We hire out reception robots for trade fairs, showrooms and hotel lobbies. We need a new one: an upright figure that greets visitors and shows media on its chest.

1. 200 a year, at a purchase price of about €6,500.
2. Indoors and dry. At most 1,650 mm high and 700 mm wide with its arms down. Our van cradle takes a base of up to 600 mm.
3. Under 50 kg, so that two people can lift it. It travels upright, with jolts of up to three times its weight.
4. At least 0.55 m/s. It must take 1:12 ramps and 5 mm sills, forwards and in reverse.
5. It follows the magnetic floor tape at our venues or a wireless handset, notices a visitor at 2 m, and sees feet and bags in its way.
6. A touch screen with a picture at least 190 mm wide, centred 1.0 to 1.35 m above the floor.
7. It points ahead with either arm (80° or more from hanging) and looks 40° to each side.
8. Visitors pull at its hands: 30 N in any direction must do no damage. Its hands must never press harder than 30 N.
9. A push of 20% of its weight at shoulder height must not tip it.
10. One stop button cuts all motion, and the robot then stays put on a ramp. When it is flat or stopped, one person must still be able to push it away.
11. 24 V, to suit our chargers; 48 W mean draw; six hours on a charge.
12. Our technicians swap the battery with hand tools in ten minutes, with the robot standing.

We expect a small robot builder with its own assembly, paint and test bays, a few machine tools, and the usual outside suppliers of castings, sheet metal, plastics, circuit boards, springs and catalogue parts.

## Design

**A tall figure on a small foot**

I estimate 40 kg but size for 45 kg, or 441 N. The 20% push is then 88 N at the shoulders, 1,215 mm up. It needs a support arm of 0.2 × 1,215 = 243 mm, whatever the robot weighs. That number governs the base.

The base is round and just under 550 mm across. Four castors stand as far out as they can swivel inside the hem. Ten acetal skids, 9 mm off the floor on a 466 mm circle, catch the robot once it leans past the castors. Their feet reach 233 + 7 = 240 mm from the centre, so the target is already out of reach before any lean. A base at the full 600 mm would add about 27 mm, or 2% of the weight, and would still fall short. The base as drawn misses the target. A tipping robot can hurt a visitor, so base, castors and skids must move out to the full 600 mm and the figure come down by 190 mm, its screen to 1,004 mm. The push then asks for 0.2 × 1,025 = 205 mm of the 250 that remain between two neighbouring skids, and whether the rest covers the lean and the upward push of stiffer rocker springs has to be worked out with the skids 9 mm up. None of the changes I call for is in the model yet, and each of them holds up its release.

The heaviest things go low: an 8 mm steel base plate, the wheel drives and the battery. The plate is thick enough to take most of the screws in its own threads.

**Two driven wheels among four castors**

Two driven wheels on the centre line let the robot turn on the spot. If they were fixed rigidly between rigid castors, they would hang at the foot of a ramp. With castors touching 146 mm ahead and 169 mm behind, the gap is 146 × 169 / 315 / 12 = 6.5 mm. Sprung castors would cure that, but a tall body would nod on them. So the castors are rigid and each drive trails on its own 6 mm steel rocker arm, with 11 mm of travel up and down. The pivot is a C45 pin in two sintered bushes.

Each spring gives 1.41 N/mm × 27 mm = 38 N. Its lever makes that 38 × 192 / 130 = 56 N at the wheel, and the drive's own weight brings it to about 92 N. The pivot is ahead of the wheel and 80 mm up, so driving forwards presses the wheel down. At a friction of 0.6 both wheels grip with 2 × 0.6 × 92 / (1 − 0.6 × 80/130) = 175 N forwards. In reverse the sign changes, and they grip with only 81 N.

A ramp asks for 441 / 12 = 37 N. A 63 mm castor on a 5 mm sill asks for about 128 N × 0.64 = 82 N per pair, and I allow up to 99 N. Each 60 W motor with its 50:1 gearhead gives 7.7 N m, or 154 N for both on 200 mm wheels. At 60 rpm that is 0.63 m/s.

Power-off brakes of 0.06 N m hold 3 N m at each wheel, 60 N together, against the ramp's 37 N. A knob in the rear panel pulls both brakes off through Bowden cables and locks there. A switch on it keeps the drives dead meanwhile.

**Arms that people pull**

Each arm is one rigid piece on one shoulder joint; an elbow would add a motor, cables and a pinch point for a gesture that doesn't need it. An arm weighs about 1.25 kg and its tip is 487 mm from the axis. Even with all its weight at the tip it would need 12.3 N × 0.487 m = 6.0 N m. The worm gear motor gives 8 N m at 8 rpm and holds the arm without power.

A friction clutch slips at 6.5 N m, which protects the gears and the visitor. The hand then presses with 6.5 / 0.487 = 13 N, plus at most the arm's own 12 N.

A sideways pull isn't relieved by the clutch: 30 N × 0.487 m = 14.6 N m, and with the arm's own weight I allow 16. That would bend the gearbox shaft, so a separate 12 mm C45 shaft runs in two 6001 bearings in an aluminium housing. Their centres are 18 mm apart, so each sees about 890 N against a static rating near 2.4 kN. The shaft sees 16,000 / 170 = 94 MPa at its 12 mm section; its steps may double that, still under C45's yield of about 340 MPa.

The head turns about a vertical axis and needs little torque. A 3.2 N m hobby servo drives it through a hub that slips at 2 N m. Potentiometers sit behind every slip point, so the controller still knows the true angles afterwards.

**Mast and skin**

A load-bearing shell would have to come apart for every repair. I use a welded mast instead: two 25 × 25 × 2 steel tubes, with the harness between them. The 88 N push gives 92 N m at the foot, or 92,000 / 2,460 = 37 MPa in the tubes, against 235 for S235. A sideways jolt in the van bends them harder and has to be worked out, with pin holes and welds, before release. Cross pins set the height of every plate above the foot for welding. Four 110 mm posts carry the mast over the wheel motors and their swing.

The price decides the skin. Injection moulds for six large shells would never pay back at 200 sets a year, and hand-laid laminate costs hours on every robot. I take vacuum-formed ABS halves, 3 mm thick, split along the figure's sides so that each pulls off its tool. Bonded ribs with pins keep the seams of skirt and body flush. The arms are closed hollow bodies, so they are rotomoulded in PA6. Only the small caps and crest halves are injection-moulded; ear discs, knobs and mounting blocks are printed. Flat and bent steel is laser-cut, and bearing parts are turned.

Motors, castors, battery, drivers, computer, sensors and the 10.1 inch screen are bought. The picture is 217 mm wide, centred 1,194 mm up and leaning back 6.5°.

**Wires, building and repair**

Power runs up one mast tube and signals up the other. The head's two cables pass through the 12 mm bore of the neck shaft, and no wire crosses a shoulder. The stop button has two contacts, each in the coil circuit of one of two relays in series, so either one cuts the drives.

The base is built first: castors, skids, rockers, deck, battery. Then come the mast, shoulders, neck, screen and head frame, and the shells close from front and back. Bearings are pressed onto their shafts before they enter the housings, so the force passes through inner rings and spacer and not through the balls.

For a battery swap, six screws free the back skirt and six more the front. Four hold the strap.

**Against the list**

- *Price:* not costed; a priced parts list must come before release. Formed shells, laser-cut steel and catalogue drives serve it.
- *Size:* met; 1,499 mm high, about 600 mm wide, base under 550 mm.
- *Mass:* 40 to 45 kg by estimate as drawn. A base plate 50 mm wider adds about 2.6 kg, too close to 50 for an estimate; to be worked out anew and weighed.
- *Jolts:* to be tested; on average 45 × 3 / 4 = 34 kg falls on each castor, rated at 50. On an uneven floor two can carry up to 68 kg each, so the cradle must lift the base off them or they need a higher rating.
- *Speed:* met by calculation, 0.63 m/s.
- *Ramps:* to be tested both ways: drive and grip suffice. In reverse the castors swing round, and the rear skids come over the foot of the ramp where it has risen (226 − 127) / 12 = 8 mm. Skids 6 mm up would strike there, and at the sides they would graze a sharp top edge. Every skid therefore stands 9 mm up, which costs some lean in a push; the gap left is under 1 mm, so it has to be checked with the castors loaded, and again on the wider base.
- *Sills:* to be tested forwards: drive and grip suffice, and the skids clear a 5 mm sill by 4 mm. Missed in reverse (82 to 99 N against 81); rocker springs of 62 N instead of 38 must raise that grip to 81 × (62 × 192 / 130 + 36) / 92 = 112 N, still to be tried on a polished floor, though the castors then lift sooner. On the base as drawn, a stop in reverse would lift the front pair: with the weight about 450 mm up, the brakes tip the robot with 60 × 0.45 = 27 N m, and with 292 N on the wheels the castors resist with only (441 − 292) × 0.127 = 19 N m. If the robot weighs only 40 kg, the springs as drawn already let that pair lift: they leave 221 N on the wheels, and (392 − 221) × 0.127 = 22 N m. These springs have to be worked out together with the wider base.
- *Tape, handset, visitors, feet:* a track sensor, a wireless computer, a 3 m range sensor and three sensors under the hem; to be tested ahead. Feet and bags behind are missed.
- *Screen:* met; 217 mm against 190, centred at 1,194 mm, or 1,004 once lowered.
- *Gestures:* met, 90° and 45°.
- *Hands:* pressing force met at the tip, under 26 N; higher up the hand the lever is shorter, so there it is to be tested. Missed while driving: with an arm pointing ahead, the wheels can press its hand with about 50 N before the robot tips, so the controller must keep them still unless both arms hang. The shaft and bearings take the pull; the riveted arm wall is to be tested.
- *Push:* missed. I expect 12 to 15% once the lean is counted, still to be tested. The worst is a push forwards after reversing: the front castors then touch 188 mm ahead, and the lean carries the weight 450 × 9 / (234 − 188) = 88 mm forwards, which leaves (234 − 88) / 1,215 = 12%. About 22 N already lifts a pair of castors.
- *Stop and hold:* met by calculation, 60 N against 37 N.
- *Push away:* to be tested; the knob frees the brakes without power, but the wheels still turn the gearheads and motors.
- *Supply and running time:* 24 V; the buyer has yet to say whether the chargers suit a lithium pack and a three-pin socket. The mean draw is to be measured. At 48 W a new pack gives 24 × 15 / 48 = 7.5 h, so six hours take 80% of it.
- *Battery swap:* sixteen screws, eight snap caps and the speaker's lead; to be timed.

Three more weak spots: there is no bumper, no obstacle sensor looks backwards, and nothing senses a stair edge, so tape and handset routes must keep clear of stairs. Since that can't be relied on, the hem needs a contact strip within the 600 mm that cuts the drives, obstacle sensors behind, and floor sensors at both ends, whose reach must be worked out from the stopping distance. The brakes alone take 0.63² × 45 / (2 × 60) = 0.15 m on the flat, and 0.39 m down a ramp, where 60 − 37 = 23 N is left; both are further than a strip gives way, so the blow to an ankle has to be tested.

design.py (build123d, millimetres) builds the pieces and their assembly, and ends with product, the parts list, where each made piece names the folder of its shop programs. Its other words: bodies: what moves as one, the first standing still; joins: how the copies of a body hold; joints: a tree, each at 0 in the pose drawn; stops: copies that meet at the end of a range; couples: gears, screws, belts and cables; rolls: how it runs on the floor; springs: their two ends; cables: drawn only; order: each copy with the way it comes from, and how far; show: about six seconds of the product at work; along: threaded on before the wire is fixed; yearly: how many are made in a year; spec: the ratings, loads, sizes and flows of such a product; drives: what moves each axis; tools: tool points with their payload; tolerances: datums, sizes and fits that matter, by piece. Part 1 of 4:

FILE: design.py
"""Reception robot with chest screen: two driven wheels, two shoulders and a turning head under white shells."""
import math
from functools import cache

from build123d import *


LOW = (Align.CENTER, Align.CENTER, Align.MIN)
FRONT, BACK = -1, 1  # the robot faces -y
LEFT, RIGHT = SIDES = (1, -1)  # its left side is +x

# ---------------------------------------------------------------- the skin
WALL = 3
HEM_Z, KNEE_Z, THIGH_Z, NECK_Z = 30, 527, 516, 1306
SHOULDER_X, SHOULDER_Z, RUN_GAP = 165, 1215, 2
# A row: height in the middle, half width, depth in front, depth behind, fullness (2 is an ellipse),
# depth of the cleft between the legs, rise toward the sides as a V, rise toward the sides as a bow.
SKIRT_ROWS = [
    (5, 228, 228, 228, 2, 0, 0, 0),
    (30, 255, 255, 255, 2, 0, 0, 0),  # hem
    (58, 272, 272, 272, 2, 0, 0, 0),
    (100, 275, 275, 275, 2, 0, 0, 0),
    (134, 263, 271, 263, 2, 0, 0, 0),
    (158, 241, 253, 238, 2, 0, 0, 0),
    (212, 212, 213, 203, 2.05, 0, 0, 0),
    (275, 193, 171, 167, 2.2, 0, 0, 0),  # ankles
    (330, 189, 137, 134, 2.45, 6, 25, 0),
    (357, 187, 122, 121, 2.65, 16, 68, 0),
    (367, 185, 118, 118, 2.7, 22, 85, 0),
    (373, 183, 116, 116, 2.7, 24, 85, 0),  # the crease across the shins
    (378, 185, 119, 119, 2.7, 24, 85, 0),
    (384, 185, 119, 119, 2.7, 26, 84, 0),
    (410, 185, 116, 116, 2.75, 36, 63, 0),
    (455, 183, 111, 111, 2.8, 46, 27, 0),
    (490, 180, 107, 107, 2.8, 48, 0, 0),
    (510, 180, 107, 107, 2.8, 48, 0, 0),  # cuff at the knees
    (521, 178, 104, 104, 2.8, 48, 0, 0),
    (527, 172, 98, 98, 2.8, 48, 0, 0),
    (533, 167, 93, 93, 2.8, 48, 0, 0),
    (545, 165, 91, 91, 2.8, 48, 0, 0)]
BODY_ROWS = [
    (495, 163, 88, 88, 2.8, 48, 0, 0),
    (522, 166, 91, 91, 2.8, 48, 0, 0),  # knees
    (560, 176, 102, 102, 2.8, 48, 35, 0),
    (612, 182, 111, 111, 2.75, 46, 70, 0),
    (658, 173, 112, 113, 2.7, 42, 88, 0),
    (680, 162, 110, 112, 2.65, 36, 93, 0),
    (689, 157, 108, 111, 2.6, 30, 94, 0),  # the hips' raised edge
    (694, 161, 112, 115, 2.6, 14, 93, 0),
    (701, 165, 115, 118, 2.6, 3, 91, 0),
    (718, 164, 117, 121, 2.6, 0, 84, 0),
    (765, 158, 120, 124, 2.55, 0, 62, 0),
    (845, 137, 118, 118, 2.5, 0, 28, 0),
    (915, 110, 104, 98, 2.5, 0, 2, 0),
    (965, 106, 100, 92, 2.5, 0, 0, -3),  # waist
    (1015, 109, 101, 94, 2.5, 0, 0, -8),
    (1034, 111, 102, 95, 2.5, 0, 0, -11),
    (1041, 112, 103, 96, 2.5, 0, 0, -11),  # the belt's ledge
    (1046, 110, 100, 93, 2.5, 0, 0, -11),
    (1053, 113, 101, 94, 2.5, 0, 0, -10),
    (1070, 119, 104, 97, 2.45, 0, 0, -5),
    (1098, 132, 109, 103, 2.4, 0, 0, 0),
    (1128, 153, 114, 110, 2.3, 0, 0, 0),
    (1155, 184, 118, 116, 2.1, 0, 0, 0),
    (1190, 206, 120, 119, 2.1, 0, 0, 0),  # chest; what lies beyond the shoulder seams is cut away
    (1225, 209, 119, 119, 2.1, 0, 0, 9),
    (1252, 196, 111, 111, 2.1, 0, 0, 30),
    (1272, 158, 100, 100, 2.1, 0, 0, 24),
    (1286, 115, 93, 93, 2.05, 0, 0, 13),
    (1298, 93, 90, 90, 2, 0, 0, 4),
    (1310, 89, 89, 89, 2, 0, 0, 0),  # neck
    (1330, 88, 88, 88, 2, 0, 0, 0)]
# A row of the left arm: x and z of its inner edge, x and z of its outer edge, y of its middle, half depth.
ARM_ROWS = [
    (140, 1134, 140, 1298, 0, 83),
    (164, 1137, 166, 1295, 0, 77),
    (173, 1134, 200, 1283, 0, 68),
    (178, 1128, 231, 1259, 0, 61),
    (179, 1120, 250, 1220, 0, 54),
    (179, 1110, 240, 1165, 0, 45),
    (178, 1088, 234, 1104, 0, 37),
    (179, 1035, 233, 1035, 5, 32),
    (180, 985, 232, 985, 8, 30),
    (180, 968, 231, 968, 8, 29),
    (180, 961, 231, 961, 8, 29),  # elbow
    (178, 956, 235, 956, 7, 33),
    (174, 944, 240, 944, 5, 38),
    (168, 914, 254, 914, -1, 46),
    (168, 868, 266, 868, -12, 50),
    (181, 815, 270, 815, -28, 46),
    (203, 766, 263, 766, -45, 32),
    (217, 741, 248, 741, -54, 18),
    (224, 732, 240, 732, -57, 9),
    (230, 731, 234, 731, -57, 2)]
CLEFT_WIDTH, CLEFT_ROUND = 36, 14
DRAFT = 0.02  # the halves lean in from their seam
PANELS, STEPS = 6, 3  # curves across a half shell; sections from one row to the next


def blended(rows, s):
    """The sizes at s (0 to the last row's number), on a cubic curve that rounds off the rows' corners and ends on the first and last."""
    rows = [[2 * a - b for a, b in zip(*rows[:2])], *rows, [2 * a - b for a, b in zip(rows[-1], rows[-2])]]
    k = min(max(int(s), 0), len(rows) - 4)
    t = s - k
    weights = ((1 - t) ** 3, 3 * t**3 - 6 * t**2 + 4, -3 * t**3 + 3 * t**2 + 3 * t + 1, t**3)
    return [sum(w * v for w, v in zip(weights, column)) / 6 for column in zip(*rows[k:k + 4])]


def outline(row, angle):
    """A point of a row's section; the angle (radians) runs from +x toward +y."""
    c, s = math.cos(angle), math.sin(angle)
    if len(row) == len(ARM_ROWS[0]):
        x0, z0, x1, z1, y, half = row
        return Vector(x0 + (x1 - x0) * (1 + c) / 2, y + half * s, z0 + (z1 - z0) * (1 + c) / 2)
    z, half, front, back, n, cleft, vee, bow = row
    full = (abs(c) ** n + abs(s) ** n) ** (-1 / n)
    across = full * c
    slope = (math.hypot(across, 0.1) - 0.1) / 0.76  # the V is round at its point and level over the outer sixth
    depth = (back if s > 0 else front) - cleft * math.exp((CLEFT_ROUND - math.hypot(half * across, CLEFT_ROUND)) / CLEFT_WIDTH)
    return Vector((half - DRAFT * depth * full * abs(s)) * across, depth * full * s, z + vee * slope / (1 + slope**12) ** (1 / 12) + bow * abs(across) ** 2.5)


def skin(rows, s, angle, depth=0):
    """The point so deep under the skin, and the skin's outward normal there."""
    row, step = blended(rows, s), 0.001
    along = outline(blended(rows, s + step), angle) - outline(blended(rows, s - step), angle)
    normal = (outline(row, angle + step) - outline(row, angle - step)).cross(along).normalized() * (-1 if rows is ARM_ROWS else 1)
    return outline(row, angle) - normal * depth, normal


def skin_at(rows, z, degrees, depth=0):
    """The plane that touches the skin at a height and a bearing, with its z pointing outward and its x level."""
    low, high, angle = 0, len(rows) - 1, math.radians(degrees)
    for _ in range(24):
        s = (low + high) / 2
        low, high = (s, high) if (outline(blended(rows, s), angle).Z < z) == (rows is not ARM_ROWS) else (low, s)
    point, normal = skin(rows, s, angle, depth)
    return Plane(point, Vector(0, 0, 1).cross(normal), normal)


def sections(rows, angles, depth, steps=STEPS):
    """Points of all sections so deep under the skin. The first and the last are flat, so that they can be closed."""
    lines = [[skin(rows, k / steps, a, depth)[0] for a in angles] for k in range(steps * (len(rows) - 1) + 1)]
    for k in (0, -1):
        a, b, c = (outline(rows[k], turn) for turn in (0, 2, 4))
        lines[k] = [p.project_to_plane(Plane(lines[k][1], z_dir=(b - a).cross(c - a))) for p in lines[k]]
    return lines


def ribs(rows, side, depth):
    """The curves of each section of a half shell, from the left seam to the right."""
    count, out = 6 * PANELS, []
    angles = [side * (t + 0.3 * math.sin(2 * t)) for t in (math.pi * k / count for k in range(-1, count + 2))]
    for line in sections(rows, angles, depth):
        ways = [(b - a) / 2 for a, b in zip(line, line[2:])]
        points = [Vector(p.X, p.Y if 0 < k < count else 0, p.Z) for k, p in enumerate(line[1:-1])]
        out.append([Edge.make_spline(points[k:k + 7], [ways[k], ways[k + 6]], parameters=list(range(7)), scale=False) for k in range(0, count, 6)])
    return out


def half_shell(rows, side):
    return Solid.make_loft([Wire([*a, Edge.make_line(a[-1] @ 1, b[-1] @ 1), *b[::-1], Edge.make_line(b[0] @ 0, a[0] @ 0)])
                            for a, b in zip(ribs(rows, side, 0), ribs(rows, side, WALL))])


def half_room(rows, side, depth):
    return Solid.make_loft([Wire([*a, Edge.make_line(a[-1] @ 1, a[0] @ 0)]) for a in ribs(rows, side, depth)])


def block(x0, x1, y0, y1, z0, z1):
    return Solid.make_box(x1 - x0, y1 - y0, z1 - z0, Plane((x0, y0, z0)))


def bore(plane, d, depth=12, proud=6):
    """A hole's room, along a plane's normal."""
    return Solid.make_cylinder(d / 2, depth + proud, plane.offset(-depth))


def lining(rows, z0, z1, bearing0, bearing1, depth, way):
    """All that lies beyond a patch of the surface so deep under the skin: it trims a block to fit the wall."""
    net = [[skin_at(rows, z0 + (z1 - z0) * i / 12, bearing0 + (bearing1 - bearing0) * k / 12, depth).origin for k in range(13)] for i in range(13)]
    return Solid.extrude(Face.make_surface_from_array_of_points(net, tol=0.005, min_deg=3, max_deg=5), Vector(way) * 60)


def ball(plane, radius, proud):
    """A sphere that stands so far proud of a plane."""
    return Solid.make_sphere(radius, Plane(plane.offset(proud - radius).origin, -plane.z_dir, plane.x_dir), -90, 90)


# ---------------------------------------------------------------- what the skin carries
GLUE, PAINT_T = 0.1, 0.04  # bond line, coat of paint
SEAM = 0.1  # formed shells come in halves, each trimmed so far short of the middle
SHELL_HOLE = 5  # for M4, with room for the shells' scatter
GRILLE_Z, GRILLE_PITCH, GRILLE_HOLE, GRILLE_RINGS = 278, 11, 4, (1, 6, 12, 18, 24, 28)
GRILLE = skin_at(SKIRT_ROWS, GRILLE_Z, -90)
GRILLE_HOLES = [Plane(GRILLE.from_local_coords(Vector(0, k * GRILLE_PITCH).rotate(Axis.Z, 360 * i / count)), z_dir=GRILLE.z_dir)
                for k, count in enumerate(GRILLE_RINGS) for i in range(count)]
ANKLE_Z, ANKLE_R, ANKLE_PROUD, ANKLE_FLAT, ANKLE_TILT = 252, 42, 24, 5, 18  # a dome with a flat top that looks a little up
ANKLE_DRAFT = 3  # the top falls away from the seam
KNEE_SCREW_Z, KNEE_BEARINGS = 500, (34, 58, 122, 146)
KNEE_SEATS = {side: [skin_at(SKIRT_ROWS, KNEE_SCREW_Z, side * bearing) for bearing in KNEE_BEARINGS] for side in (FRONT, BACK)}
SCREEN_Y, SCREEN_Z, SCREEN_LEAN = -157, 1194.5, 6.5
SCREEN = Plane((0, SCREEN_Y, SCREEN_Z), (1, 0, 0), Vector(0, -1, 0).rotate(Axis.X, -SCREEN_LEAN))
WINDOW_W, WINDOW_H, WINDOW_R = 222, 155, 5
GLASS_W, GLASS_H, GLASS_R, DISPLAY = 229, 161, 6, (217, 136)  # 10.1 inch touch panel, 16:10; its rim lies behind the window
GASKET_T, GASKET_GAP, GASKET_W = 3, 2, 5  # foam between glass and shell
GLASS = SCREEN.offset(-WALL - GASKET_GAP).location
SURROUND_W, SURROUND_H, SURROUND_Z, SURROUND_DRAFT = 260, 200, 1191, 3.5
MIC_Z, MIC_HOLE = 1087, 14
BELLY_Z, BELLY_W, BELLY_H, BELLY_R = 996, 58, 36, 4.5
HIP_SCREW_Z, RIB_SCREW_Z, TOP_SCREW_Z, BACK_BEARINGS = 800, 1065, 1243, (63, 117)  # screws of the back shell
HIP_SEATS, RIB_SEATS = ([skin_at(BODY_ROWS, z, bearing) for bearing in BACK_BEARINGS] for z in (HIP_SCREW_Z, RIB_SCREW_Z))
TOP_SEAT = skin_at(BODY_ROWS, TOP_SCREW_Z, 90)
BACK_SEATS = [*HIP_SEATS, *RIB_SEATS, TOP_SEAT]
STOP_SEAT, STOP_HOLE = skin_at(BODY_ROWS, 1185, 90), 22.5  # 22 mm push button, IEC 60947-5-1
PANEL_Z, HATCH_W, HATCH_H, HATCH_R = 95, 138, 42, 8  # opening for switch, fuses, brake release and charge socket
SKIRT_SCREW_Z, SKIRT_BEARINGS = 87, (34, 146)  # screws of the back skirt
SKIRT_SEATS = [skin_at(SKIRT_ROWS, SKIRT_SCREW_Z, bearing) for bearing in SKIRT_BEARINGS]
# Ribs are bonded along both edges of each seam; pins in the front ones enter the back ones and keep the halves flush
RIB_T, RIB_HOLE = 6, 4.4
SEAM_RIBS = {  # the shell's rows, the first and last row that the rib follows, its inner edge (x, z) back to the start, its pins (x, z)
    "Skirt": (SKIRT_ROWS, 1.5, 9.5, [(171, 436), (174, 350), (180, 280), (202, 208), (228, 152), (252, 112), (257, 80), (250, 46)], [(259, 112), (183, 305), (177, 420)]),
    "Body": (BODY_ROWS, 1, 20.5, [(128, 1115), (108, 1080), (97, 1036), (97, 925), (122, 866), (144, 815), (144, 770), (158, 735), (164, 660), (152, 530)],
             [(161, 560), (151, 812), (115, 1080)]),
    "Shoulder": (BODY_ROWS, 26, 27.5, [(104, 1285), (156, 1279)], [(130, 1288)])}
RIB_PLACES = [Plane.XZ.offset(y).location if hand == LEFT else Rot(0, 0, 180) * Plane.XZ.offset(-y - RIB_T).location for y in (SEAM, -SEAM - RIB_T) for hand in SIDES]
RIB_PINS = [Plane((hand * x, -SEAM - RIB_T, z), z_dir=(0, 1, 0)).location for *_, pins in SEAM_RIBS.values() for x, z in pins for hand in SIDES]

HEAD_Z, HEAD_FOOT_Z, CHEEK_OFFSET, CHEEK_R, CROWN_R = 1386, NECK_Z + RUN_GAP, 27, 100, 140
EAR_Z, EAR_X, EAR_ROOT_X, EAR_ROOT_R, EAR_R, EAR_DRAFT = 1388, 136, 100, 53, 43, 3
EAR_DISC_D, EAR_DISC_T, EAR_SCREW_Y, EAR_SCREW_RISE, EAR_SCREW_SUNK = 74, 5, -13, 26, 2.5
EAR_RING_X, EAR_RING_L, EAR_RING_T = 118, 10, 2.5  # tongues across the seam inside the ears
EYE_Z, EYE_X, EYE_R, BRIDGE_H = 1372, 46, 30.5, 19
LENS_R, LENS_PROUD, LENS_BEARING, BRIDGE_R, BRIDGE_RING = 40, 5, 21.7, 12, 114.5
VISOR_T, VISOR_W, VISOR_Z = 2, 176, (1333, 1408)  # the flange inside the head
CAMERA_Z, CAMERA_HOLE = 1343, 8
CREST_W, CREST_Z, CREST_T = 142, 1404, 2.5

FOREARM_Z, FOREARM_R, FOREARM_PROUD, FOREARM_SLOPE = 822, 14, 10, 45  # a cone with a round tip
ARM_X, ARM_ACCESS, ARM_PILOT, ARM_CIRCLE = SHOULDER_X + RUN_GAP, 50, 20, 35  # the arm's flat face and its screws
ARM_RANGE = (-20, 90)
ARM_MIDDLE = sum(ARM_RANGE) / 2
CAP_W, CAP_Z, CAP_T, KNOB_RISE, KNOB_X, KNOB_D, KNOB_H = 68, 1188, 3, 16, 250, 34, 12
LOOP_D, LOOP_PATH = 13, [(240, 0, 1160), (294, 2, 1060), (246, 2, 930)]
LOOP_ENDS = [Plane(LOOP_PATH[k], z_dir=Vector(1, 0, 0).rotate(Axis.Y, tilt)) for k, tilt in ((0, 28), (-1, -42))]

# ---------------------------------------------------------------- the inside
BASE_T, ROCKER_T, PLATE, BRACKET, STRIP, SHEET = 8, 6, 5, 4, 3, 2
CLEAR = {3: 3.4, 4: 4.5, 5: 5.5, 6: 6.6, 8: 9}  # ISO 273, medium
EDGE = 0.5  # chamfer on turned pieces


def grid(dx, dy, x=0, y=0):
    return [(x + a * dx / 2, y + b * dy / 2) for a in SIDES for b in SIDES]


def ring(d, count, start=45):
    return [tuple(Vector(d / 2, 0).rotate(Axis.Z, start + 360 * k / count))[:2] for k in range(count)]


def pair(x, y=0):
    return [(side * x, y) for side in SIDES]


def over(frame, points, z=0):
    """Places on a frame, at a height, with z up."""
    return [frame * Pos(x, y, z) for x, y in points]


def under(frame, points, z=0):
    """The same, upside down."""
    return [at * Rot(180, 0, 0) for at in over(frame, points, z)]


def radial(z, degrees, radius):
    """A place on a barrel about z, with its own z pointing outward."""
    return Rot(0, 0, degrees) * Pos(radius, 0, z) * Rot(0, 90, 0)


# chassis
BASE_D, BASE_FLATS, BASE = 506, 496, Pos(0, 0, 56)  # the flats let the skirt's ribs by
FLOOR = BASE * Pos(0, 0, BASE_T)
FLOOR_Z = FLOOR.position.Z
WHEEL_D, WHEEL_W, WHEEL_X, WHEEL_CUT, GEARHEAD_CUT_X, GEARHEAD_CUT_W = 200, 36, 180, (46, 204), 86, 98
MOTOR_X, GEARHEAD, GEARHEAD_RISE, GEARHEAD_CIRCLE, GEARHEAD_PILOT = 142, 80, 15, 94, 24  # 80 mm parallel-shaft gearhead
DRIVES = [Plane((side * MOTOR_X, 0, WHEEL_D / 2), (0, 0, 1), (side, 0, 0)).location for side in SIDES]
GEARHEAD_HOLES = [(x + GEARHEAD_RISE, y) for x, y in ring(GEARHEAD_CIRCLE, 4)]
BRAKE_D, MOTOR_L, BRAKE_L = 60, 105, 25
TUBE, TUBE_WALL, TUBE_R = 25, 2, 3  # EN 10219 square tube
# The robot stands on its four castors. Each wheel drive trails on a rocker arm of its own, which a spring presses to the floor:
# driving ahead loads the wheel, and braking holds the frame down.
PIVOT_Y, PIVOT_Z, ROCKER_SWING = -130, 80, 4.9  # 11 mm down and up at the wheel
SPRING_X, SPRING_Y, SHELF_W, SHELF_L, SHELF_HOLE, TAIL_Z = 118, 62, 26, 32, 11, 96
SHELF_Y = SPRING_Y + 0.7  # its hole then swings as far ahead of the guide as behind it
TAIL_Y = SHELF_Y + SHELF_W / 2
ROCKER_OUTLINE = [(-146, 67), (-46, 73), (43, 73), (45, TAIL_Z), (TAIL_Y, TAIL_Z), (TAIL_Y, 114), (44, 158), (-44, 158), (-66, 122), (-146, 96)]  # y, z
PIVOTS = [Plane((side * (MOTOR_X + ROCKER_T), PIVOT_Y, PIVOT_Z), (0, 0, 1), (side, 0, 0)).location for side in SIDES]
PIN_D, PIN_SPIGOT, PIN_COLLAR, PIN_THREAD, PIN_DRILL_DEPTH, PIVOT_PLAY = 12, 10, 3, 15, 18, 0.5
BUSH_D, BUSH_L, BUSH_FLANGE_D, BUSH_FLANGE, PIVOT_SHIM, PIVOT_WASHER = 18, 12, 24, 3, (18, PIN_D, 0.5), (17, 6.4, 3)
PIVOT_BLOCK_H, PIVOT_BLOCK_W, PIVOT_BLOCK_L, PIVOT_BLOCK_HOLES = 30, 45, 32, grid(18, 32)
PIVOT_BLOCK_RISE = FLOOR_Z + PIVOT_BLOCK_H / 2 - PIVOT_Z  # of the bar's middle over the bore
PIVOT_BLOCKS = [at * Pos(0, 0, PIN_COLLAR + BUSH_FLANGE) for at in PIVOTS]
PIVOT_BLOCK_ENDS = [Rot(180, 0, 0), Pos(0, 0, PIVOT_BLOCK_L)]
PIVOT_BLOCK_TOP = radial(PIVOT_BLOCK_L / 2, 0, PIVOT_BLOCK_RISE + PIVOT_BLOCK_H / 2)
SHIM_Z = PIN_COLLAR + 2 * BUSH_FLANGE + PIVOT_BLOCK_L + PIVOT_PLAY
PIN_GROOVE = (11.5, SHIM_Z + PIVOT_SHIM[2] - 0.1, 1.1)  # DIN 471 12
PIVOT_PIN = (0.5 - ROCKER_T, [(PIN_SPIGOT - 0.02, 0), (22, PIN_COLLAR), (PIN_D - 0.03, SHIM_Z + 4)], [])
GUIDES, GUIDE_D, GUIDE_L = over(FLOOR, pair(SPRING_X, SPRING_Y)), 8, 70  # shoulder screws, ISO 7379
SHELF_TOP = TAIL_Z - ROCKER_T - FLOOR_Z
SPRING_WIRE, SPRING_D, SPRING_COILS, SPRING_FREE, SPRING_WASHER = 1.6, 19, 9, 67, (21, 8.4, 4)  # 1.41 N/mm, 38 N as fitted; a wheel bears 92 N, and 58 N at full droop
SPRING_FITTED = GUIDE_L - SPRING_WASHER[2] - SHELF_TOP
DROOP_PAD, BUMP_SLEEVE = (16, GUIDE_D + 0.5, 3), (15, GUIDE_D - 0.4, 23)  # rubber stops
AXLE_D, AXLE_L, KEY_B, KEY_L, KEYWAY_TO = 15, 35, 5, 25, 9.8  # DIN 6885 A 5 x 5
HUB_WASHER = (25, 6.4, 4)
HUB_FACE, HUB_END, WHEEL_WEB, WHEEL_PILOT, WHEEL_HOLES = 28, 36, 6, 30, ring(52, 4)
HUB = (8, [(30, HUB_FACE - 8), (66, HUB_FACE), (WHEEL_PILOT - 0.1, HUB_END)], [(AXLE_D, HUB_END)])
CASTOR_H, CASTOR_D, CASTOR_W, CASTOR_TRAIL, CASTOR_PLATE, CASTOR_CUT, CASTOR_HOLES = 84, 63, 22, 21, 60, 94, grid(48, 48)
# The castors stand as far out as they can swivel inside the hem. For each pair: x and y of its swivels, and its carrier's screws.
CASTOR_PAIRS = {FRONT: (90, -167, grid(64, 40)), BACK: (118, 148, grid(120, 40))}
CARRIERS = {end: Pos(0, y, CASTOR_H) for end, (_, y, _) in CASTOR_PAIRS.items()}
CASTORS = [at * Rot(0, 0, -90) for end, (x, _, _) in CASTOR_PAIRS.items() for at in over(CARRIERS[end], pair(x))]
CARRIER_SEATS = [at for end, (_, _, holes) in CASTOR_PAIRS.items() for at in over(CARRIERS[end], holes)]
CARRIER_SPACER = (12, 6.4, CASTOR_H - FLOOR_Z)
# Skids round the rim catch the robot if it is pushed past its castors. They stand 9 mm up, to clear the foot of a 1:12 ramp in reverse too.
SKID_D, SKID_BEVEL, SKID_THREAD, SKID_DRILL_DEPTH, SKID_CIRCLE = 20, 3, 20, 25, 466
SKID_L = BASE.position.Z - 9
SKIDS = [at for bearing in (-44, -10, 28, 70, -77) for at in pair(*ring(SKID_CIRCLE, 1, bearing)[0])]
TOE_SIZE, TOE_HOLES, TOE_POST_L, TOE_POST_STUD = (31, 20, 11), pair(12.7, -7), 30, 6  # they look ahead under the hem
TOES = [BASE * Pos(x, y, -TOE_POST_L) for x, y in ((190, -121), (0, -215), (-190, -121))]
TOE_SEATS = [at for toe in TOES for at in over(toe, TOE_HOLES)]
BATTERY_L, BATTERY_W, BATTERY_H, PAD_T, PAD_GAP = 190, 68, 140, 10, 7
TRAY = FLOOR * Pos(0, -99, 0)
TRAY_L, TRAY_HOLES = 246, grid(226, 24)
BATTERY = TRAY * Pos(0, 0, SHEET)
BATTERY_SOCKET, PLUG_NOSE, PLUG_H, PLUG_GRIP = Pos(0, 28, BATTERY_H + 3), (13, 6, 2, -7, 0), 9, 0.04  # XT60
TRACK, TRACK_H, TRACK_SEAT, TRACK_HOLES, TRACK_LEAD = BASE * Pos(0, -92, 0), 25, 21, pair(70), (0, -50)
POST_D, POST_L, POST_THREAD, POSTS = 16, 110, 18, grid(140, 104)
POST = (0, [(POST_D, POST_L)], [])
DECK_POST_L, DECK_POSTS = 50, [*pair(88, 73), *pair(92, 206)]
DECK = FLOOR * Pos(0, 0, DECK_POST_L)
DECK_OUTLINE = [(72, 78), (79, 64), (97, 64), (104, 78), (136, 78), (136, 190), (88, 230), (70, 230), (70, 249)]
PANEL = Plane((0, DECK_OUTLINE[-1][1] + 2 * SHEET, PANEL_Z), (-1, 0, 0), (0, 1, 0)).location
SWITCH_X, SWITCH_HOLE, MAIN_FUSE_X, CHARGE_FUSE_X, FUSE_THREAD, SOCKET_X, SOCKET_THREAD = -54, 23, -28, 28, 15, 54, 16
# The knob in the panel's middle is pulled and turned to lock. Two Bowden cables then hold both brakes off, so that the robot can be pushed without power.
RELEASE_THREAD, RELEASE_NOSE, RELEASE_L, RELEASE_TRAVEL, RELEASE_ROD_END = 10, 5, 45, 14, 27
RELEASE_SWITCH = PANEL * Pos(0, 13, -38) * Rot(-90, 0, 0)
LEVER_R, LEVER_T, LEVER_LUG_Y = 26, 3, 26
LEVER_SWING = math.degrees(RELEASE_TRAVEL / LEVER_R)
BRAKE_END = Pos(GEARHEAD_RISE, 0, -MOTOR_L - BRAKE_L) * Rot(0, 180, 0)  # in a drive's frame: x down, z toward the other motor
LEVERS = [at * BRAKE_END * Pos(0, 0, 0.2 + LEVER_T / 2) * Rot(0, 0, side * LEVER_SWING / 2) for side, at in zip(SIDES, DRIVES)]
DRIVERS, DRIVER_HOLES = over(DECK, pair(103, 134), SHEET), [(0, 43), (0, -43)]
STANDOFF_L, PCB = 8, 1.6
CHASSIS_BOARD_AT, CHASSIS_BOARD_SIZE, CHASSIS_BOARD_HOLES = (0, 134), (136, 108), grid(126, 98)
CHASSIS_BOARD = DECK * Pos(*CHASSIS_BOARD_AT, STANDOFF_L)
CHASSIS_PLUGS = {"battery": (-48, 44), "panel": (-46, 14), "converter": (-58, 2), "left power": (54, 40), "right power": (54, 31), "upper power": (58, 17),
                 "left signal": (61, -18), "right signal": (-61, -18), "serial": (-50, -47), "track": (-35, -47), "toe 3": (-22, -47), "toe 2": (-11, -47), "toe 1": (0, -47),
                 "stop": (14, -47), "release": (26.5, -47), "right brake": (36, -47), "left brake": (48, -47)}
# The skirt's brackets slide in slots until they meet it. The front half is screwed from behind, the back half from outside, so both come off as the robot stands.
LUG_X, LUG_Y, LUG_W, LUG_H, LUG_WASHER = 206, -146, 22, 24, (12, 4.3, 1.6)
LUG_FACES = [Plane((side * LUG_X, LUG_Y, SKIRT_SCREW_Z), (1, 0, 0), (0, -1, 0)) for side in SIDES]
LUG_SEATS = [face.location * Rot(180, 0, 0) for face in LUG_FACES]
SEAT_GAP = 0.1  # a standoff's rim meets the hollow wall before its middle does
SKIRT_BRACKETS = [Plane((face.origin.X, face.origin.Y, FLOOR_Z), face.z_dir.cross(Vector(0, 0, 1)), (0, 0, 1)).location * Pos(0, -2 * STRIP, 0)
                  for face in (*LUG_FACES, *(seat.offset(-WALL - SEAT_GAP - STANDOFF_L + STRIP) for seat in SKIRT_SEATS))]
SKIRT_FOOT, SKIRT_FOOT_HOLES, FLOAT_SLOT = 42, [(0, -20), (0, -32)], 4  # a slot gives so much travel
SPEAKER_DEPTH, SPEAKER_HOLES = 30, grid(81.5, 81.5)
SPEAKER = GRILLE.offset(-SPEAKER_DEPTH).location

# mast
FOOT = FLOOR * Pos(0, 0, POST_L)
FOOT_SIZE, FOOT_WINDOW = (210, 124), (96, 50)
CONVERTER, CONVERTER_HOLES = FOOT * Pos(31, 0, PLATE), [(0, 36), (0, -36)]
AMPLIFIER, AMPLIFIER_HOLES = FOOT * Pos(-31, 0, PLATE), [(0, 33), (0, -33)]
TUBE_X, TUBE_TOP = 81.5, 1174
TUBES, TUBE_L = over(FOOT, pair(TUBE_X)), TUBE_TOP - FOOT.position.Z  # they pass through the foot and end flush with its underside
TAB_W, TAB_DROP = 22, 15  # a tab's screw lies so far under its plate's top
BLOCK_W, BLOCK_H, BLOCK_HOLES = 52, 20, pair(16)
HIP_FACE, CHEST_FACE = (Plane((0, y, z), (1, 0, 0), (0, -1, 0)) for y, z in ((-102, HIP_SCREW_Z), (-86, RIB_SCREW_Z)))
MIC = Plane((0, -98, MIC_Z), (1, 0, 0), (0, -1, 0))
SENSOR_W, SENSOR_H, SENSOR_DEPTH, SENSOR_HOLES = BELLY_W - 2, BELLY_H - 2, 24, pair(16, 15)
SENSOR = Pos(0, -101, BELLY_Z - SENSOR_H / 2)
BOARD_PLATE = Plane((0, -TUBE / 2 - SHEET, 920), (-1, 0, 0), (0, 1, 0)).location
UPPER_BOARD, UPPER_BOARD_SIZE, UPPER_BOARD_HOLES = BOARD_PLATE * Pos(0, 0, STANDOFF_L), (120, 90), grid(110, 80)
UPPER_PLUGS = {"power": (-36, -37), "serial": (36, -38), "left motor": (-41, 38), "left angle": (-26, 38), "servo": (-9, 38), "eyes": (4, 38),
               "neck angle": (14, 38), "right angle": (26, 38), "right motor": (41, 38), "range": (53, 14), "computer": (53, -10)}
YOKE_X, YOKE_TOP, YOKE_DEPTH, YOKE_FOOT = TUBE_X - TUBE / 2, 1262, 132, 1138
# Pins across the tubes set every plate's height for welding: the level plates rest on theirs, board plate and yoke hang on theirs.
MAST_PIN_D, MAST_PIN_L, MAST_PIN_HOLE, YOKE_PIN_Z = 4, 30, 4.2, (1147, 1165)
MAST_PINS = [*(Plane((side * TUBE_X, -MAST_PIN_L / 2, z), z_dir=(0, -1, 0)).location
               for z in (*(z + TAB_DROP - SHEET - MAST_PIN_D / 2 for z in (KNEE_SCREW_Z, HIP_SCREW_Z, RIB_SCREW_Z)), BOARD_PLATE.position.Z) for side in SIDES),
             *(Plane((side * (YOKE_X - BRACKET + MAST_PIN_L + 0.5), 0, z), z_dir=(side, 0, 0)).location for z in YOKE_PIN_Z for side in SIDES)]
SCREEN_DEPTH, VESA = 22, grid(75, 75)  # VESA 75
CRADLE = Plane(Plane(GLASS).offset(-SCREEN_DEPTH).origin, (-1, 0, 0), -SCREEN.z_dir).location
CRADLE_H, CRADLE_DEPTH, CRADLE_HOLES = 110, 88, [(40, 78), (-20, 78)]  # up the face, and back from it; slots, to set the squeeze of the gasket
CRADLE_SEATS = [CRADLE * Pos(-side * (YOKE_X + SHEET), y, z) * Rot(0, -90 * side, 0) for side in SIDES for y, z in CRADLE_HOLES]
COMPUTER, COMPUTER_HOLES = CRADLE * Pos(0, 0, STANDOFF_L), grid(98, 54)

# shoulders: z runs outward from the yoke's cheek, x up
SHOULDERS = [Plane((side * YOKE_X, 0, SHOULDER_Z), (0, 0, 1), (side, 0, 0)).location for side in SIDES]
SPINDLES = [at * Rot(0, 0, side * ARM_MIDDLE) for side, at in zip(SIDES, SHOULDERS)]
WORM_HOLES, WORM_PILOT, WORM_SHAFT, WORM_FLAT = grid(40, 40), 34, 10, 4.5
WORM_FEET = [(-44, 22), (-44, -22)]  # two more screws hold the motor to the cheek by themselves
SHOULDER_BEARING, SHOULDER_SEAT, SHOULDER_SPACER = (12, 28, 8, 17.1), 53, 10  # 6001
FLOAT = 0.2  # end play of the outer rings under the stop plate
SPACER_PLAY = 0.1  # a spacer slides onto its shaft, between the inner rings
SHOULDER_COLLAR_D = 16
SHOULDER_COLLAR = SHOULDER_SEAT + 2 * SHOULDER_BEARING[2] + SHOULDER_SPACER
SHOULDER_END = SHOULDER_COLLAR + FLOAT
FLANGE_Z, FLANGE_D, FLANGE_T, FLANGE_END, CROSS_PIN_Z = ARM_X - YOKE_X - STRIP, 80, 8, 110, 104
SHOULDER_BARREL, SHOULDER_BORE, SHOULDER_FLANGE_T, SHOULDER_SPIGOT = 46, 24, 5, 40
SHOULDER_HOUSING = (-2.5, [(SHOULDER_SPIGOT, 0), (72, SHOULDER_FLANGE_T), (SHOULDER_BARREL, SHOULDER_END)],
                    [(WORM_PILOT, SHOULDER_SEAT - 2), (SHOULDER_BORE, SHOULDER_SEAT), (SHOULDER_BEARING[1], SHOULDER_END)])
SHOULDER_SHAFT_GROOVE = (11.5, SHOULDER_SEAT - 1.1, 1.1)  # DIN 471 12
SHOULDER_SHAFT = (23, [(WORM_SHAFT - 0.02, SHOULDER_SEAT - 3), (SHOULDER_BEARING[0], SHOULDER_COLLAR), (SHOULDER_COLLAR_D, FLANGE_Z - FLANGE_T), (11.98, FLANGE_END)], [])
SHOULDER_RING = (0, [(SHOULDER_COLLAR_D, SHOULDER_SPACER)], [(SHOULDER_BEARING[0] + SPACER_PLAY, SHOULDER_SPACER)])
ARM_FLANGE = (FLANGE_Z - FLANGE_T, [(FLANGE_D, FLANGE_Z), (ARM_PILOT, FLANGE_END)], [(12, FLANGE_END)])
ARM_HOLES, ROD_HOLES = ring(ARM_CIRCLE, 4, 0), [ring(2 * KNOB_RISE, 1, side * ARM_MIDDLE)[0] for side in SIDES]  # a cap's rod takes one, by its side
ARM_PLATE_D, RIVET_D, RIVET_HOLE, RIVETS = 128, 4.8, 4.9, ring(108, 8, 22.5)
CLUTCH_Z, CLUTCH_SCREWS, ANGLE_SENSOR_Z = (3, 41), (15, 33), SHOULDER_SEAT - 6
CLUTCH_KEY_B, CLUTCH_KEY_L, CLUTCH_KEY_FLOOR = 3, 16, 3.2  # DIN 6885 A 3 x 3
CLUTCH_KEYS = [radial(z, 0, CLUTCH_KEY_FLOOR) for z in (11.5, 32.5)]  # in the motor's shaft, and in the shoulder's
STOP_R, STOP_HEAD, HORN_W, HORN_ROOT, HORN_R, BUFFER_T, OVERRUN = 32, 13, 14, 26, 39, 1.5, 5  # the head of an M8 screw runs between two horns
SHOULDER_END_HOLES = ring(37, 4)


def horn_angle(half_range):
    """Where a horn stands so that the stop screw meets its buffer just beyond the range."""
    return half_range + OVERRUN + math.degrees(math.asin(((STOP_HEAD + HORN_W) / 2 + BUFFER_T) / STOP_R))


SHOULDER_HORNS = [side * horn_angle(ARM_RANGE[1] - ARM_MIDDLE) for side in SIDES]
KNOBS = [at * Pos(KNOB_RISE, 0, KNOB_X - YOKE_X) for at in SHOULDERS]

# neck: z runs up from the yoke's top
NECK, HEAD_RANGE = Pos(0, 0, YOKE_TOP), 45
NECK_BEARING, NECK_SEAT, NECK_SPACER = (20, 32, 7, 23.8), 6, 12  # 6804
NECK_COLLAR_D = 23.5
NECK_COLLAR = NECK_SEAT + 2 * NECK_BEARING[2] + NECK_SPACER
NECK_END, NECK_END_HOLES = NECK_COLLAR + FLOAT, ring(40, 4, 0)
NECK_ACCESS = 8.5  # holes in the shaft's flange pass the stop plate's screws and their driver
NECK_BARREL, NECK_THROAT, NECK_FLANGE_T, NECK_SPIGOT, NECK_HOLES = 48, 28, 6, 36, ring(57, 4)
NECK_LEDGE = 29  # DIN 471 20 needs 28.4 to be spread
NECK_HOUSING = (-2.5, [(NECK_SPIGOT, 0), (68, NECK_FLANGE_T), (NECK_BARREL, NECK_END)],
                [(NECK_BEARING[1], NECK_SEAT - 2), (NECK_LEDGE, NECK_SEAT), (NECK_BEARING[1], NECK_END)])
NECK_SHAFT_GROOVE = (19, NECK_SEAT - 1.3, 1.3)  # DIN 471 20
NECK_FACE, NECK_PILOT, NECK_BORE, NECK_STOP, HEAD_HOLES = 48, 20, 12, (0, -STOP_R), ring(46, 4)
NECK_SHAFT = (-35, [(NECK_BEARING[0] - 0.2, 2), (NECK_BEARING[0], NECK_COLLAR), (NECK_COLLAR_D, NECK_FACE - FLANGE_T), (FLANGE_D, NECK_FACE),
                    (NECK_PILOT, NECK_FACE + SHEET)], [(NECK_BORE, NECK_FACE + SHEET)])
NECK_RING = (0, [(NECK_COLLAR_D, NECK_SPACER)], [(NECK_BEARING[0] + SPACER_PLAY, NECK_SPACER)])
NECK_WIRE_HOLE, NECK_SET_SCREW = radial(-18, 90, NECK_BEARING[0] / 2), radial(-30, -90, NECK_BEARING[0] / 2)
# The angle sensor hangs under the yoke and reads the shaft by a flat, behind the slip hub.
NECK_SENSOR, NECK_SENSOR_D, NECK_SENSOR_T, NECK_SENSOR_EAR, NECK_SENSOR_HOLES = NECK * Pos(0, 0, -BRACKET), 40, 8, 2.5, [(0, 26), (0, -26)]
NECK_ROTOR_D, NECK_FLAT, NECK_FLAT_END, NECK_SENSOR_LEAD = 26, 9, -2, radial(-NECK_SENSOR_T / 2, 135, NECK_SENSOR_D / 2)
NECK_HORNS = [side * horn_angle(HEAD_RANGE) - 90 for side in SIDES]
SERVO_DROP, SERVO_HOLES, SERVO_WINDOW = 68, grid(49.5, 10, x=-10.1), (41, 20.6)  # standard servo, 40 x 20
SERVO = NECK * Pos(0, 0, -SERVO_DROP) * Rot(0, 0, 90)
SPLINE_D, SPLINE_Z, NECK_CLUTCH_D = 5.9, (12.2, 16), 22  # 25 teeth
HAT_W, HAT_L, HAT_HOLES, HAT_WIRE, GROMMET_HOLE = 34, 86, grid(18, 115), 30, 16

# head
HEAD_FRAME = NECK * Pos(0, 0, NECK_FACE)
FACE_Y, BROW_Z = -72, 1424
FACE = Plane((0, FACE_Y, EYE_Z), (1, 0, 0), (0, -1, 0))
BROW_FACE = FACE.shift_origin((0, FACE_Y, BROW_Z))
EYE_BOARD_D, EYE_BOARD_HOLES = 50, [(0, 19), (0, -19)]
EYE_PLUGS = {"in": (-7, 0), "out": (7, 0)}
EYES = over(FACE.location, pair(EYE_X), STANDOFF_L - SHEET)
CAMERA_STANDOFF_L, LENS_NOSE = 12, 34  # the lens ends just inside the skin, so that it sees 50 degrees up
CAMERA, CAMERA_HOLES = FACE.location * Pos(0, CAMERA_Z - EYE_Z, CAMERA_STANDOFF_L - SHEET), pair(13, 0)
NAPE_SEAT = Plane((0, CHEEK_OFFSET + CHEEK_R, HEAD_Z), (0, 0, 1), (0, 1, 0))


# ---------------------------------------------------------------- shells
@cache
def surround(depth):
    """The raised frame round the screen, so deep under its skin."""
    with BuildPart() as boss:
        with BuildSketch(Plane.XZ.offset(20)):
            with Locations((0, SURROUND_Z)):
                RectangleRounded(SURROUND_W - 2 * depth, SURROUND_H - 2 * depth, 22 - depth)
        extrude(amount=160, taper=SURROUND_DRAFT)
        split(bisect_by=SCREEN.offset(-depth), keep=Keep.BOTTOM)
        fillet(boss.faces().sort_by(Axis.Y)[0].edges(), 7 - depth)
    return boss.part


def ankles(side, depth):
    """The halves of both ankle bosses on one side of the seam."""
    x = skin_at(SKIRT_ROWS, ANKLE_Z, 0).origin.X + ANKLE_PROUD - ANKLE_R
    top = Plane((x, 0, ANKLE_Z), z_dir=Vector(1, 0, 0).rotate(Axis.Z, side * ANKLE_DRAFT).rotate(Axis.Y, -ANKLE_TILT))
    with BuildPart() as boss:
        add(Solid.make_sphere(ANKLE_R - depth, Plane(top.origin, (-1, 0, 0), (0, side, 0)), 0, 90))
        split(bisect_by=top.offset(ANKLE_R - ANKLE_FLAT - depth), keep=Keep.BOTTOM)
    return [boss.part, boss.part.mirror(Plane.YZ)]


def window(z, width, height, radius, y):
    """An opening's room, cut straight from front to back between two values of y."""
    with BuildPart() as room:
        with BuildSketch(Plane((0, max(y), z), (1, 0, 0), (0, -1, 0))):
            RectangleRounded(width, height, radius)
        extrude(amount=max(y) - min(y))
    return room.part


def half_space(side, z0, z1):
    """What is kept of a formed half shell between two heights."""
    return block(-300, 300, *sorted((side * SEAM, side * 300)), z0, z1)


def skirt_half(side):
    room, bosses, hollows = half_room(SKIRT_ROWS, side, WALL / 2), ankles(side, 0), ankles(side, WALL)
    with BuildPart() as skirt:
        add(half_shell(SKIRT_ROWS, side))
        add([boss - room for boss in bosses])
        add(hollows, mode=Mode.SUBTRACT)
        add(half_space(side, HEM_Z, KNEE_Z), mode=Mode.INTERSECT)
        add([bore(seat, SHELL_HOLE) for seat in KNEE_SEATS[side]], mode=Mode.SUBTRACT)
    return skirt.part


def make_skirt_front():
    half = skirt_half(FRONT)
    with BuildPart() as skirt:
        add(half)
        add([bore(hole, GRILLE_HOLE, 15, 10) for hole in GRILLE_HOLES], mode=Mode.SUBTRACT)
    return skirt.part


def make_skirt_back():
    half, hatch = skirt_half(BACK), window(PANEL_Z, HATCH_W, HATCH_H, HATCH_R, (250, 290))
    with BuildPart() as skirt:
        add(half)
        add([hatch, *(bore(seat, SHELL_HOLE) for seat in SKIRT_SEATS)], mode=Mode.SUBTRACT)
    return skirt.part


def body_trim(side):
    """What is kept of a body shell: from the thighs to the neck, less the two shoulders."""
    return half_space(side, THIGH_Z, NECK_Z) - block(SHOULDER_X, 400, -400, 400, 1050, 1400) - block(-400, -SHOULDER_X, -400, 400, 1050, 1400)


def make_body_front():
    raised, hollow = surround(0) - half_room(BODY_ROWS, FRONT, WALL / 2), surround(WALL)
    openings = [window(SCREEN_Z, WINDOW_W, WINDOW_H, WINDOW_R, (-190, -130)), window(BELLY_Z, BELLY_W, BELLY_H, BELLY_R, (-120, -80)),
                bore(MIC, MIC_HOLE, 0, 14)]
    with BuildPart() as body:
        add(half_shell(BODY_ROWS, FRONT))
        add(raised)
        add(hollow, mode=Mode.SUBTRACT)
        add(body_trim(FRONT), mode=Mode.INTERSECT)
        add(openings, mode=Mode.SUBTRACT)
    return body.part


def make_body_back():
    with BuildPart() as body:
        add(half_shell(BODY_ROWS, BACK))
        add(body_trim(BACK), mode=Mode.INTERSECT)
        add([bore(STOP_SEAT, STOP_HOLE), *(bore(seat, SHELL_HOLE) for seat in BACK_SEATS)], mode=Mode.SUBTRACT)
    return body.part


@cache
def skull(depth):
    """The head without its ears, so deep under its skin: two arcs that run into each other, turned about the neck's axis."""
    turn = math.degrees(math.acos(CHEEK_OFFSET / (CROWN_R - CHEEK_R)))
    with BuildPart() as head:
        with BuildSketch(Plane.XZ):
            with BuildLine():
                cheek = CenterArc((CHEEK_OFFSET, HEAD_Z), CHEEK_R - depth, -65, 65 + turn)
                top = CenterArc((0, HEAD_Z - CHEEK_OFFSET * math.tan(math.radians(turn))), CROWN_R - depth, turn, 90 - turn)
                Polyline(cheek @ 0, (0, (cheek @ 0).Y), top @ 1)
            make_face()
        revolve(axis=Axis.Z)
    return head.part


def ear_radius(x, depth):
    """Of an ear's cone, so deep under its skin."""
    slope = (EAR_ROOT_R - EAR_R) / (EAR_X - EAR_ROOT_X)
    return EAR_ROOT_R - slope * (x - EAR_ROOT_X) - depth * math.hypot(1, slope)

def ear_faces(depth):
    """The planes of the left ear's end, in front of the seam and behind it."""
    return [Plane((EAR_X, 0, EAR_Z), (0, 0, 1), Vector(1, 0, 0).rotate(Axis.Z, side * EAR_DRAFT)).offset(-depth) for side in (FRONT, BACK)]


def head_half(side, depth):
    """Half of the head with its ears, so deep under its skin."""
    core = skull(depth)
    with BuildPart() as ear:
        add(Solid.make_cone(ear_radius(EAR_ROOT_X, depth), ear_radius(EAR_ROOT_X + 40, depth), 40, Plane((EAR_ROOT_X, 0, EAR_Z), (0, -side, 0), (1, 0, 0))))
        split(bisect_by=ear_faces(depth)[side == BACK], keep=Keep.BOTTOM)
        fillet(ear.faces().sort_by(Axis.X)[-1].edges(), 5 - depth)
    with BuildPart() as head:
        add(core.rotate(Axis.Z, -90 * side))
        add([ear.part, ear.part.mirror(Plane.YZ)])
        split(bisect_by=Plane((0, 0, 0), z_dir=(0, side, 0)))
    return head.part


def head_shell(side):
    outside, inside = head_half(side, 0), head_half(side, WALL)
    with BuildPart() as shell:
        add(outside)
        add(inside, mode=Mode.SUBTRACT)
        add(half_space(side, HEAD_FOOT_Z, HEAD_Z + CROWN_R), mode=Mode.INTERSECT)
    return shell.part


def goggles():
    """The opening for the visor, as seen from the front."""
    with BuildSketch() as opening:
        with Locations(*pair(EYE_X)):
            Circle(EYE_R)
        Rectangle(2 * EYE_X, BRIDGE_H)
        fillet(opening.vertices().filter_by(lambda corner: abs(corner.X) < EYE_X - EYE_R / 2), 6)
    return opening.sketch


EAR_DISCS = [Pos(), Pos(0, 0, 2 * EAR_Z) * Rot(0, 180, 0)]
EAR_SCREWS = [at * Plane((EAR_X + EAR_DISC_T - EAR_SCREW_SUNK, EAR_SCREW_Y, EAR_Z + way * EAR_SCREW_RISE), z_dir=(1, 0, 0)).location for at in EAR_DISCS for way in SIDES]
EAR_PILOT = 2.2


def make_head_front():
    shell, opening = head_shell(FRONT), FACE * goggles()
    with BuildPart() as head:
        add(shell)
        extrude(opening, 70, mode=Mode.SUBTRACT)
        add(bore(Plane(CAMERA), CAMERA_HOLE, 0, 60), mode=Mode.SUBTRACT)
        drill(EAR_SCREWS, EAR_PILOT, 9)
    return head.part


def make_head_back():
    shell = head_shell(BACK)
    with BuildPart() as head:
        add(shell)
        add(bore(NAPE_SEAT, CLEAR[4]), mode=Mode.SUBTRACT)
    return head.part


def visor_solid(depth):
    """The visor so deep under its face: two lenses and a bridge that rise from a flange inside the head."""
    tilt = math.degrees(math.asin((HEAD_Z - EYE_Z) / CHEEK_R))
    spot = Pos(0, -CHEEK_OFFSET, HEAD_Z) * Rot(90 + tilt, 0, 0) * Pos(0, 0, CHEEK_R)
    core = skull(WALL + GLUE + depth)
    with BuildPart() as bridge:
        with BuildSketch(Plane.XZ.rotated((0, 0, -90 - LENS_BEARING))):
            with Locations((BRIDGE_RING, EYE_Z + 1)):
                Circle(BRIDGE_R - depth)
        revolve(axis=Axis.Z, revolution_arc=2 * LENS_BEARING)
    with BuildPart() as visor:
        add(core)
        add([ball(Plane(Rot(0, 0, side * LENS_BEARING) * spot), LENS_R - depth, LENS_PROUD - depth) for side in SIDES])
        add(bridge.part)
    return visor.part


def make_visor():
    outside, inside = visor_solid(0), visor_solid(VISOR_T)
    with BuildPart() as visor:
        add(outside)
        add(inside, mode=Mode.SUBTRACT)
        add(block(-VISOR_W / 2, VISOR_W / 2, -150, 0, *VISOR_Z), mode=Mode.INTERSECT)
        add(bore(Plane(CAMERA), CAMERA_HOLE, 0, 60), mode=Mode.SUBTRACT)
    return visor.part


def crest_outline():
    """The crest as seen from the front, drawn through the head's front half."""
    with BuildPart() as room:
        with BuildSketch(Plane.XZ.offset(SEAM)):
            with Locations((0, CREST_Z + 100)):
                SlotOverall(200, CREST_W, rotation=90)
        extrude(amount=150)
    return room.part


def make_crest():
    """Half of the raised plate over the crown."""
    plan, outside, inside = crest_outline(), skull(-GLUE - CREST_T), skull(-GLUE)
    with BuildPart() as crest:
        add(plan)
        add(outside, mode=Mode.INTERSECT)
        add(inside, mode=Mode.SUBTRACT)
    return crest.part


def make_ear_disc():
    """Bonded and screwed to the head's front half; the back half slides in under it."""
    with BuildPart() as disc:
        with Locations(Location((EAR_X - 2, 0, EAR_Z), (0, 90, 0))):
            Cylinder(EAR_DISC_D / 2, EAR_DISC_T + 2, align=LOW)
        fillet(disc.faces().sort_by(Axis.X)[-1].edges(), 2)
        with BuildSketch(Plane.XY.offset(EAR_Z)):
            back, fall = EAR_X + GLUE, EAR_R * math.tan(math.radians(EAR_DRAFT))
            Polygon((back - fall, -EAR_R), (back, 0), (back, EAR_R), (EAR_ROOT_X, EAR_R), (EAR_ROOT_X, -EAR_R), align=None)
        extrude(amount=EAR_R, both=True, mode=Mode.SUBTRACT)
        add([hole for at in EAR_SCREWS[:2] for hole in (bore(Plane(at), CLEAR[3]), bore(Plane(at), 6.2, 0))], mode=Mode.SUBTRACT)
    return disc.part


EAR_RINGS = [Plane((side * EAR_RING_X, 0, EAR_Z), (0, 0, 1), (side, 0, 0)).location for side in SIDES]


def make_ear_ring():
    """Bonded into the front half of an ear; the back half sits on it."""
    wide, narrow = (ear_radius(x, WALL + GLUE) for x in (EAR_RING_X, EAR_RING_X + EAR_RING_L))
    with BuildPart() as tongue:
        Cone(wide, narrow, EAR_RING_L, align=LOW)
        Cone(wide - EAR_RING_T, narrow - EAR_RING_T, EAR_RING_L, align=LOW, mode=Mode.SUBTRACT)
    return tongue.part


@cache
def sleeve(depth):
    """The left arm's flowing body, so deep under its skin."""
    angles = [math.pi / 2 + math.pi * k / 16 for k in range(33)]
    face = Face.make_surface_from_array_of_points(sections(ARM_ROWS, angles, depth, 4), tol=0.001, min_deg=3, max_deg=3)
    return Solid(Shell([face, *(Face(Wire([end])) for end in face.edges() if end.is_closed)]))


def forearm_boss(depth):
    """So deep under its skin, on z = 0."""
    foot = -FOREARM_PROUD - depth
    with BuildPart() as boss:
        with BuildSketch(Plane.XZ):
            with BuildLine():
                tip = CenterArc((0, FOREARM_PROUD - FOREARM_R), FOREARM_R - depth, 90, -FOREARM_SLOPE)
                rim = tip @ 1
                Polyline(rim, (rim.X + (rim.Y - foot) / math.tan(math.radians(FOREARM_SLOPE)), foot), (0, foot), tip @ 0)
            make_face()
        revolve(axis=Axis.Z)
    return boss.part


@cache
def arm_solid(depth):
    """The left arm so deep under its skin, with the boss on its forearm and its flat face at the shoulder."""
    boss = skin_at(ARM_ROWS, FOREARM_Z, 0).location * forearm_boss(depth)
    return sleeve(depth) + boss - block(100, ARM_X + depth, -200, 200, 1100, 1400)


ARM_FACE = SPINDLES[0] * Pos(0, 0, FLANGE_Z + STRIP + WALL)
ARM_BORES = [(Plane(SHOULDERS[0] * Pos(0, 0, KNOB_X - YOKE_X)), ARM_ACCESS, 40), (Plane(ARM_FACE), ARM_ACCESS, 6),
             *((Plane(at), RIVET_HOLE, 6) for at in over(ARM_FACE, RIVETS)), *((end, LOOP_D, 14) for end in LOOP_ENDS)]


@cache
def make_left_arm():
    outside, inside = arm_solid(0), arm_solid(WALL)
    with BuildPart() as arm:
        add(outside)
        add(inside, mode=Mode.SUBTRACT)
        add([bore(*hole) for hole in ARM_BORES], mode=Mode.SUBTRACT)
    return arm.part


def make_right_arm():
    left = make_left_arm()
    with BuildPart() as arm:
        add(left)
        mirror(about=Plane.YZ, mode=Mode.REPLACE)
    return arm.part


def cap_boss(depth):
    """The knob's seat on the shoulder cap, so deep under its skin."""
    radius = KNOB_D / 2 + 1 - depth
    return Solid.make_cone(radius + 0.8, radius, 30, Plane(KNOBS[0]).offset(-depth - 30))


@cache
def cap_blank():
    """The shoulder cap before it is hollowed to lie on the arm."""
    outside = sleeve(-CAP_T)
    with BuildPart() as blank:
        with BuildSketch(Plane.YZ.offset(ARM_X)):
            with Locations((0, CAP_Z + 100)):
                RectangleRounded(CAP_W, 200, 28)
        extrude(amount=100, taper=1)
        add(outside, mode=Mode.INTERSECT)
        add(cap_boss(0))
    return blank.part


CAP_HOLE = bore(Plane(KNOBS[0]), CLEAR[5], 10, 0)


def make_shoulder_cap():
    """The band over the shoulder, which hides the way to the arm's screws."""
    blank, inside = cap_blank(), sleeve(0)
    with BuildPart() as cap:
        add(blank)
        add([inside, cap_boss(CAP_T), CAP_HOLE], mode=Mode.SUBTRACT)
    return cap.part


def make_knob():
    with BuildPart() as knob:
        Cylinder(KNOB_D / 2, KNOB_H, align=LOW)
        fillet(knob.edges().sort_by(Axis.Z)[-1], KNOB_H - 2)
        Cylinder(3, 9, align=LOW, mode=Mode.SUBTRACT)  # M5 insert
    return knob.part


# ---------------------------------------------------------------- blocks bonded inside the shells
def insert_holes(places, d):
    """The room of heat-set inserts 8 long and of the screws' tips; each place has its z pointing out of the block."""
    return [hole for at in places for hole in (bore(Plane(at), d + 1, 9, 1), bore(Plane(at), CLEAR[d], 11, 1))]


def block_seats(face):
    return under(face.location, BLOCK_HOLES)


def bonded_block(face, wall, top=BLOCK_H / 2):
    """A block that reaches from a bracket's face to a shell's wall, with two M4 inserts."""
    with BuildPart() as pad:
        with BuildSketch(face):
            with Locations((0, (top - BLOCK_H / 2) / 2)):
                RectangleRounded(BLOCK_W, top + BLOCK_H / 2, 3)
        extrude(amount=55)
        add(wall, mode=Mode.SUBTRACT)
        add(insert_holes(block_seats(face), 4), mode=Mode.SUBTRACT)
    return pad.part


def make_hip_block():
    return bonded_block(HIP_FACE, lining(BODY_ROWS, HIP_SCREW_Z - 20, HIP_SCREW_Z + 20, -110, -70, WALL + GLUE, (0, -1, 0)))


def make_chest_block():
    """It also holds the microphone behind its opening."""
    pad = bonded_block(CHEST_FACE, lining(BODY_ROWS, RIB_SCREW_Z - 14, MIC_Z + 14, -110, -70, WALL + GLUE, (0, -1, 0)), MIC_Z - RIB_SCREW_Z + 8)
    with BuildPart() as chest:
        add(pad)
        add([bore(MIC, 9.9, 0, 10), bore(MIC, 7, 20)], mode=Mode.SUBTRACT)
    return chest.part


def make_brow_block():
    return bonded_block(BROW_FACE, block(-50, 50, -150, 0, BROW_Z - 30, BROW_Z + 30) - skull(WALL + GLUE))


def make_left_lug():
    """Reaches from a front bracket to the skirt, with one M4 insert."""
    wall = lining(SKIRT_ROWS, SKIRT_SCREW_Z - LUG_H, SKIRT_SCREW_Z + LUG_H, -50, -30, WALL + GLUE, (0, -1, 0))
    with BuildPart() as lug:
        with BuildSketch(LUG_FACES[0]):
            RectangleRounded(LUG_W, LUG_H, 3)
        extrude(amount=34)
        add(wall, mode=Mode.SUBTRACT)
        add(insert_holes(LUG_SEATS[:1], 4), mode=Mode.SUBTRACT)
    return lug.part


def make_right_lug():
    left = make_left_lug()
    with BuildPart() as lug:
        add(left)
        mirror(about=Plane.YZ, mode=Mode.REPLACE)
    return lug.part


def beside_seam(rows, s):
    """(x, z) of the bond line at a rib's far face, where the wall stands furthest in."""
    angle = 0.05
    for _ in range(6):
        point = skin(rows, s, angle, WALL + GLUE)[0]
        angle *= (SEAM + RIB_T) / point.Y
    return Vector(point.X, point.Z)


def seam_rib(rows, first, last, inner, pins):
    """Its outer edge follows the wall in arcs, two to a row."""
    edge = [beside_seam(rows, k / 4) for k in range(round(4 * first), round(4 * last) + 1)]
    with BuildPart() as rib:
        with BuildSketch():
            with BuildLine():
                for start, middle, end in zip(edge[::2], edge[1::2], edge[2::2]):
                    bulge = abs((middle - start).cross((end - start).normalized()).Z)
                    ThreePointArc(start, middle, end) if bulge > 0.03 else Line(start, end)
                Polyline(edge[-1], *inner, edge[0])
            make_face()
            pierce(pins, RIB_HOLE)
        extrude(amount=RIB_T, dir=(0, 0, 1))
    return rib.part


def make_skirt_rib():
    return seam_rib(*SEAM_RIBS["Skirt"])


def make_body_rib():
    return seam_rib(*SEAM_RIBS["Body"])


def make_shoulder_rib():
    return seam_rib(*SEAM_RIBS["Shoulder"])
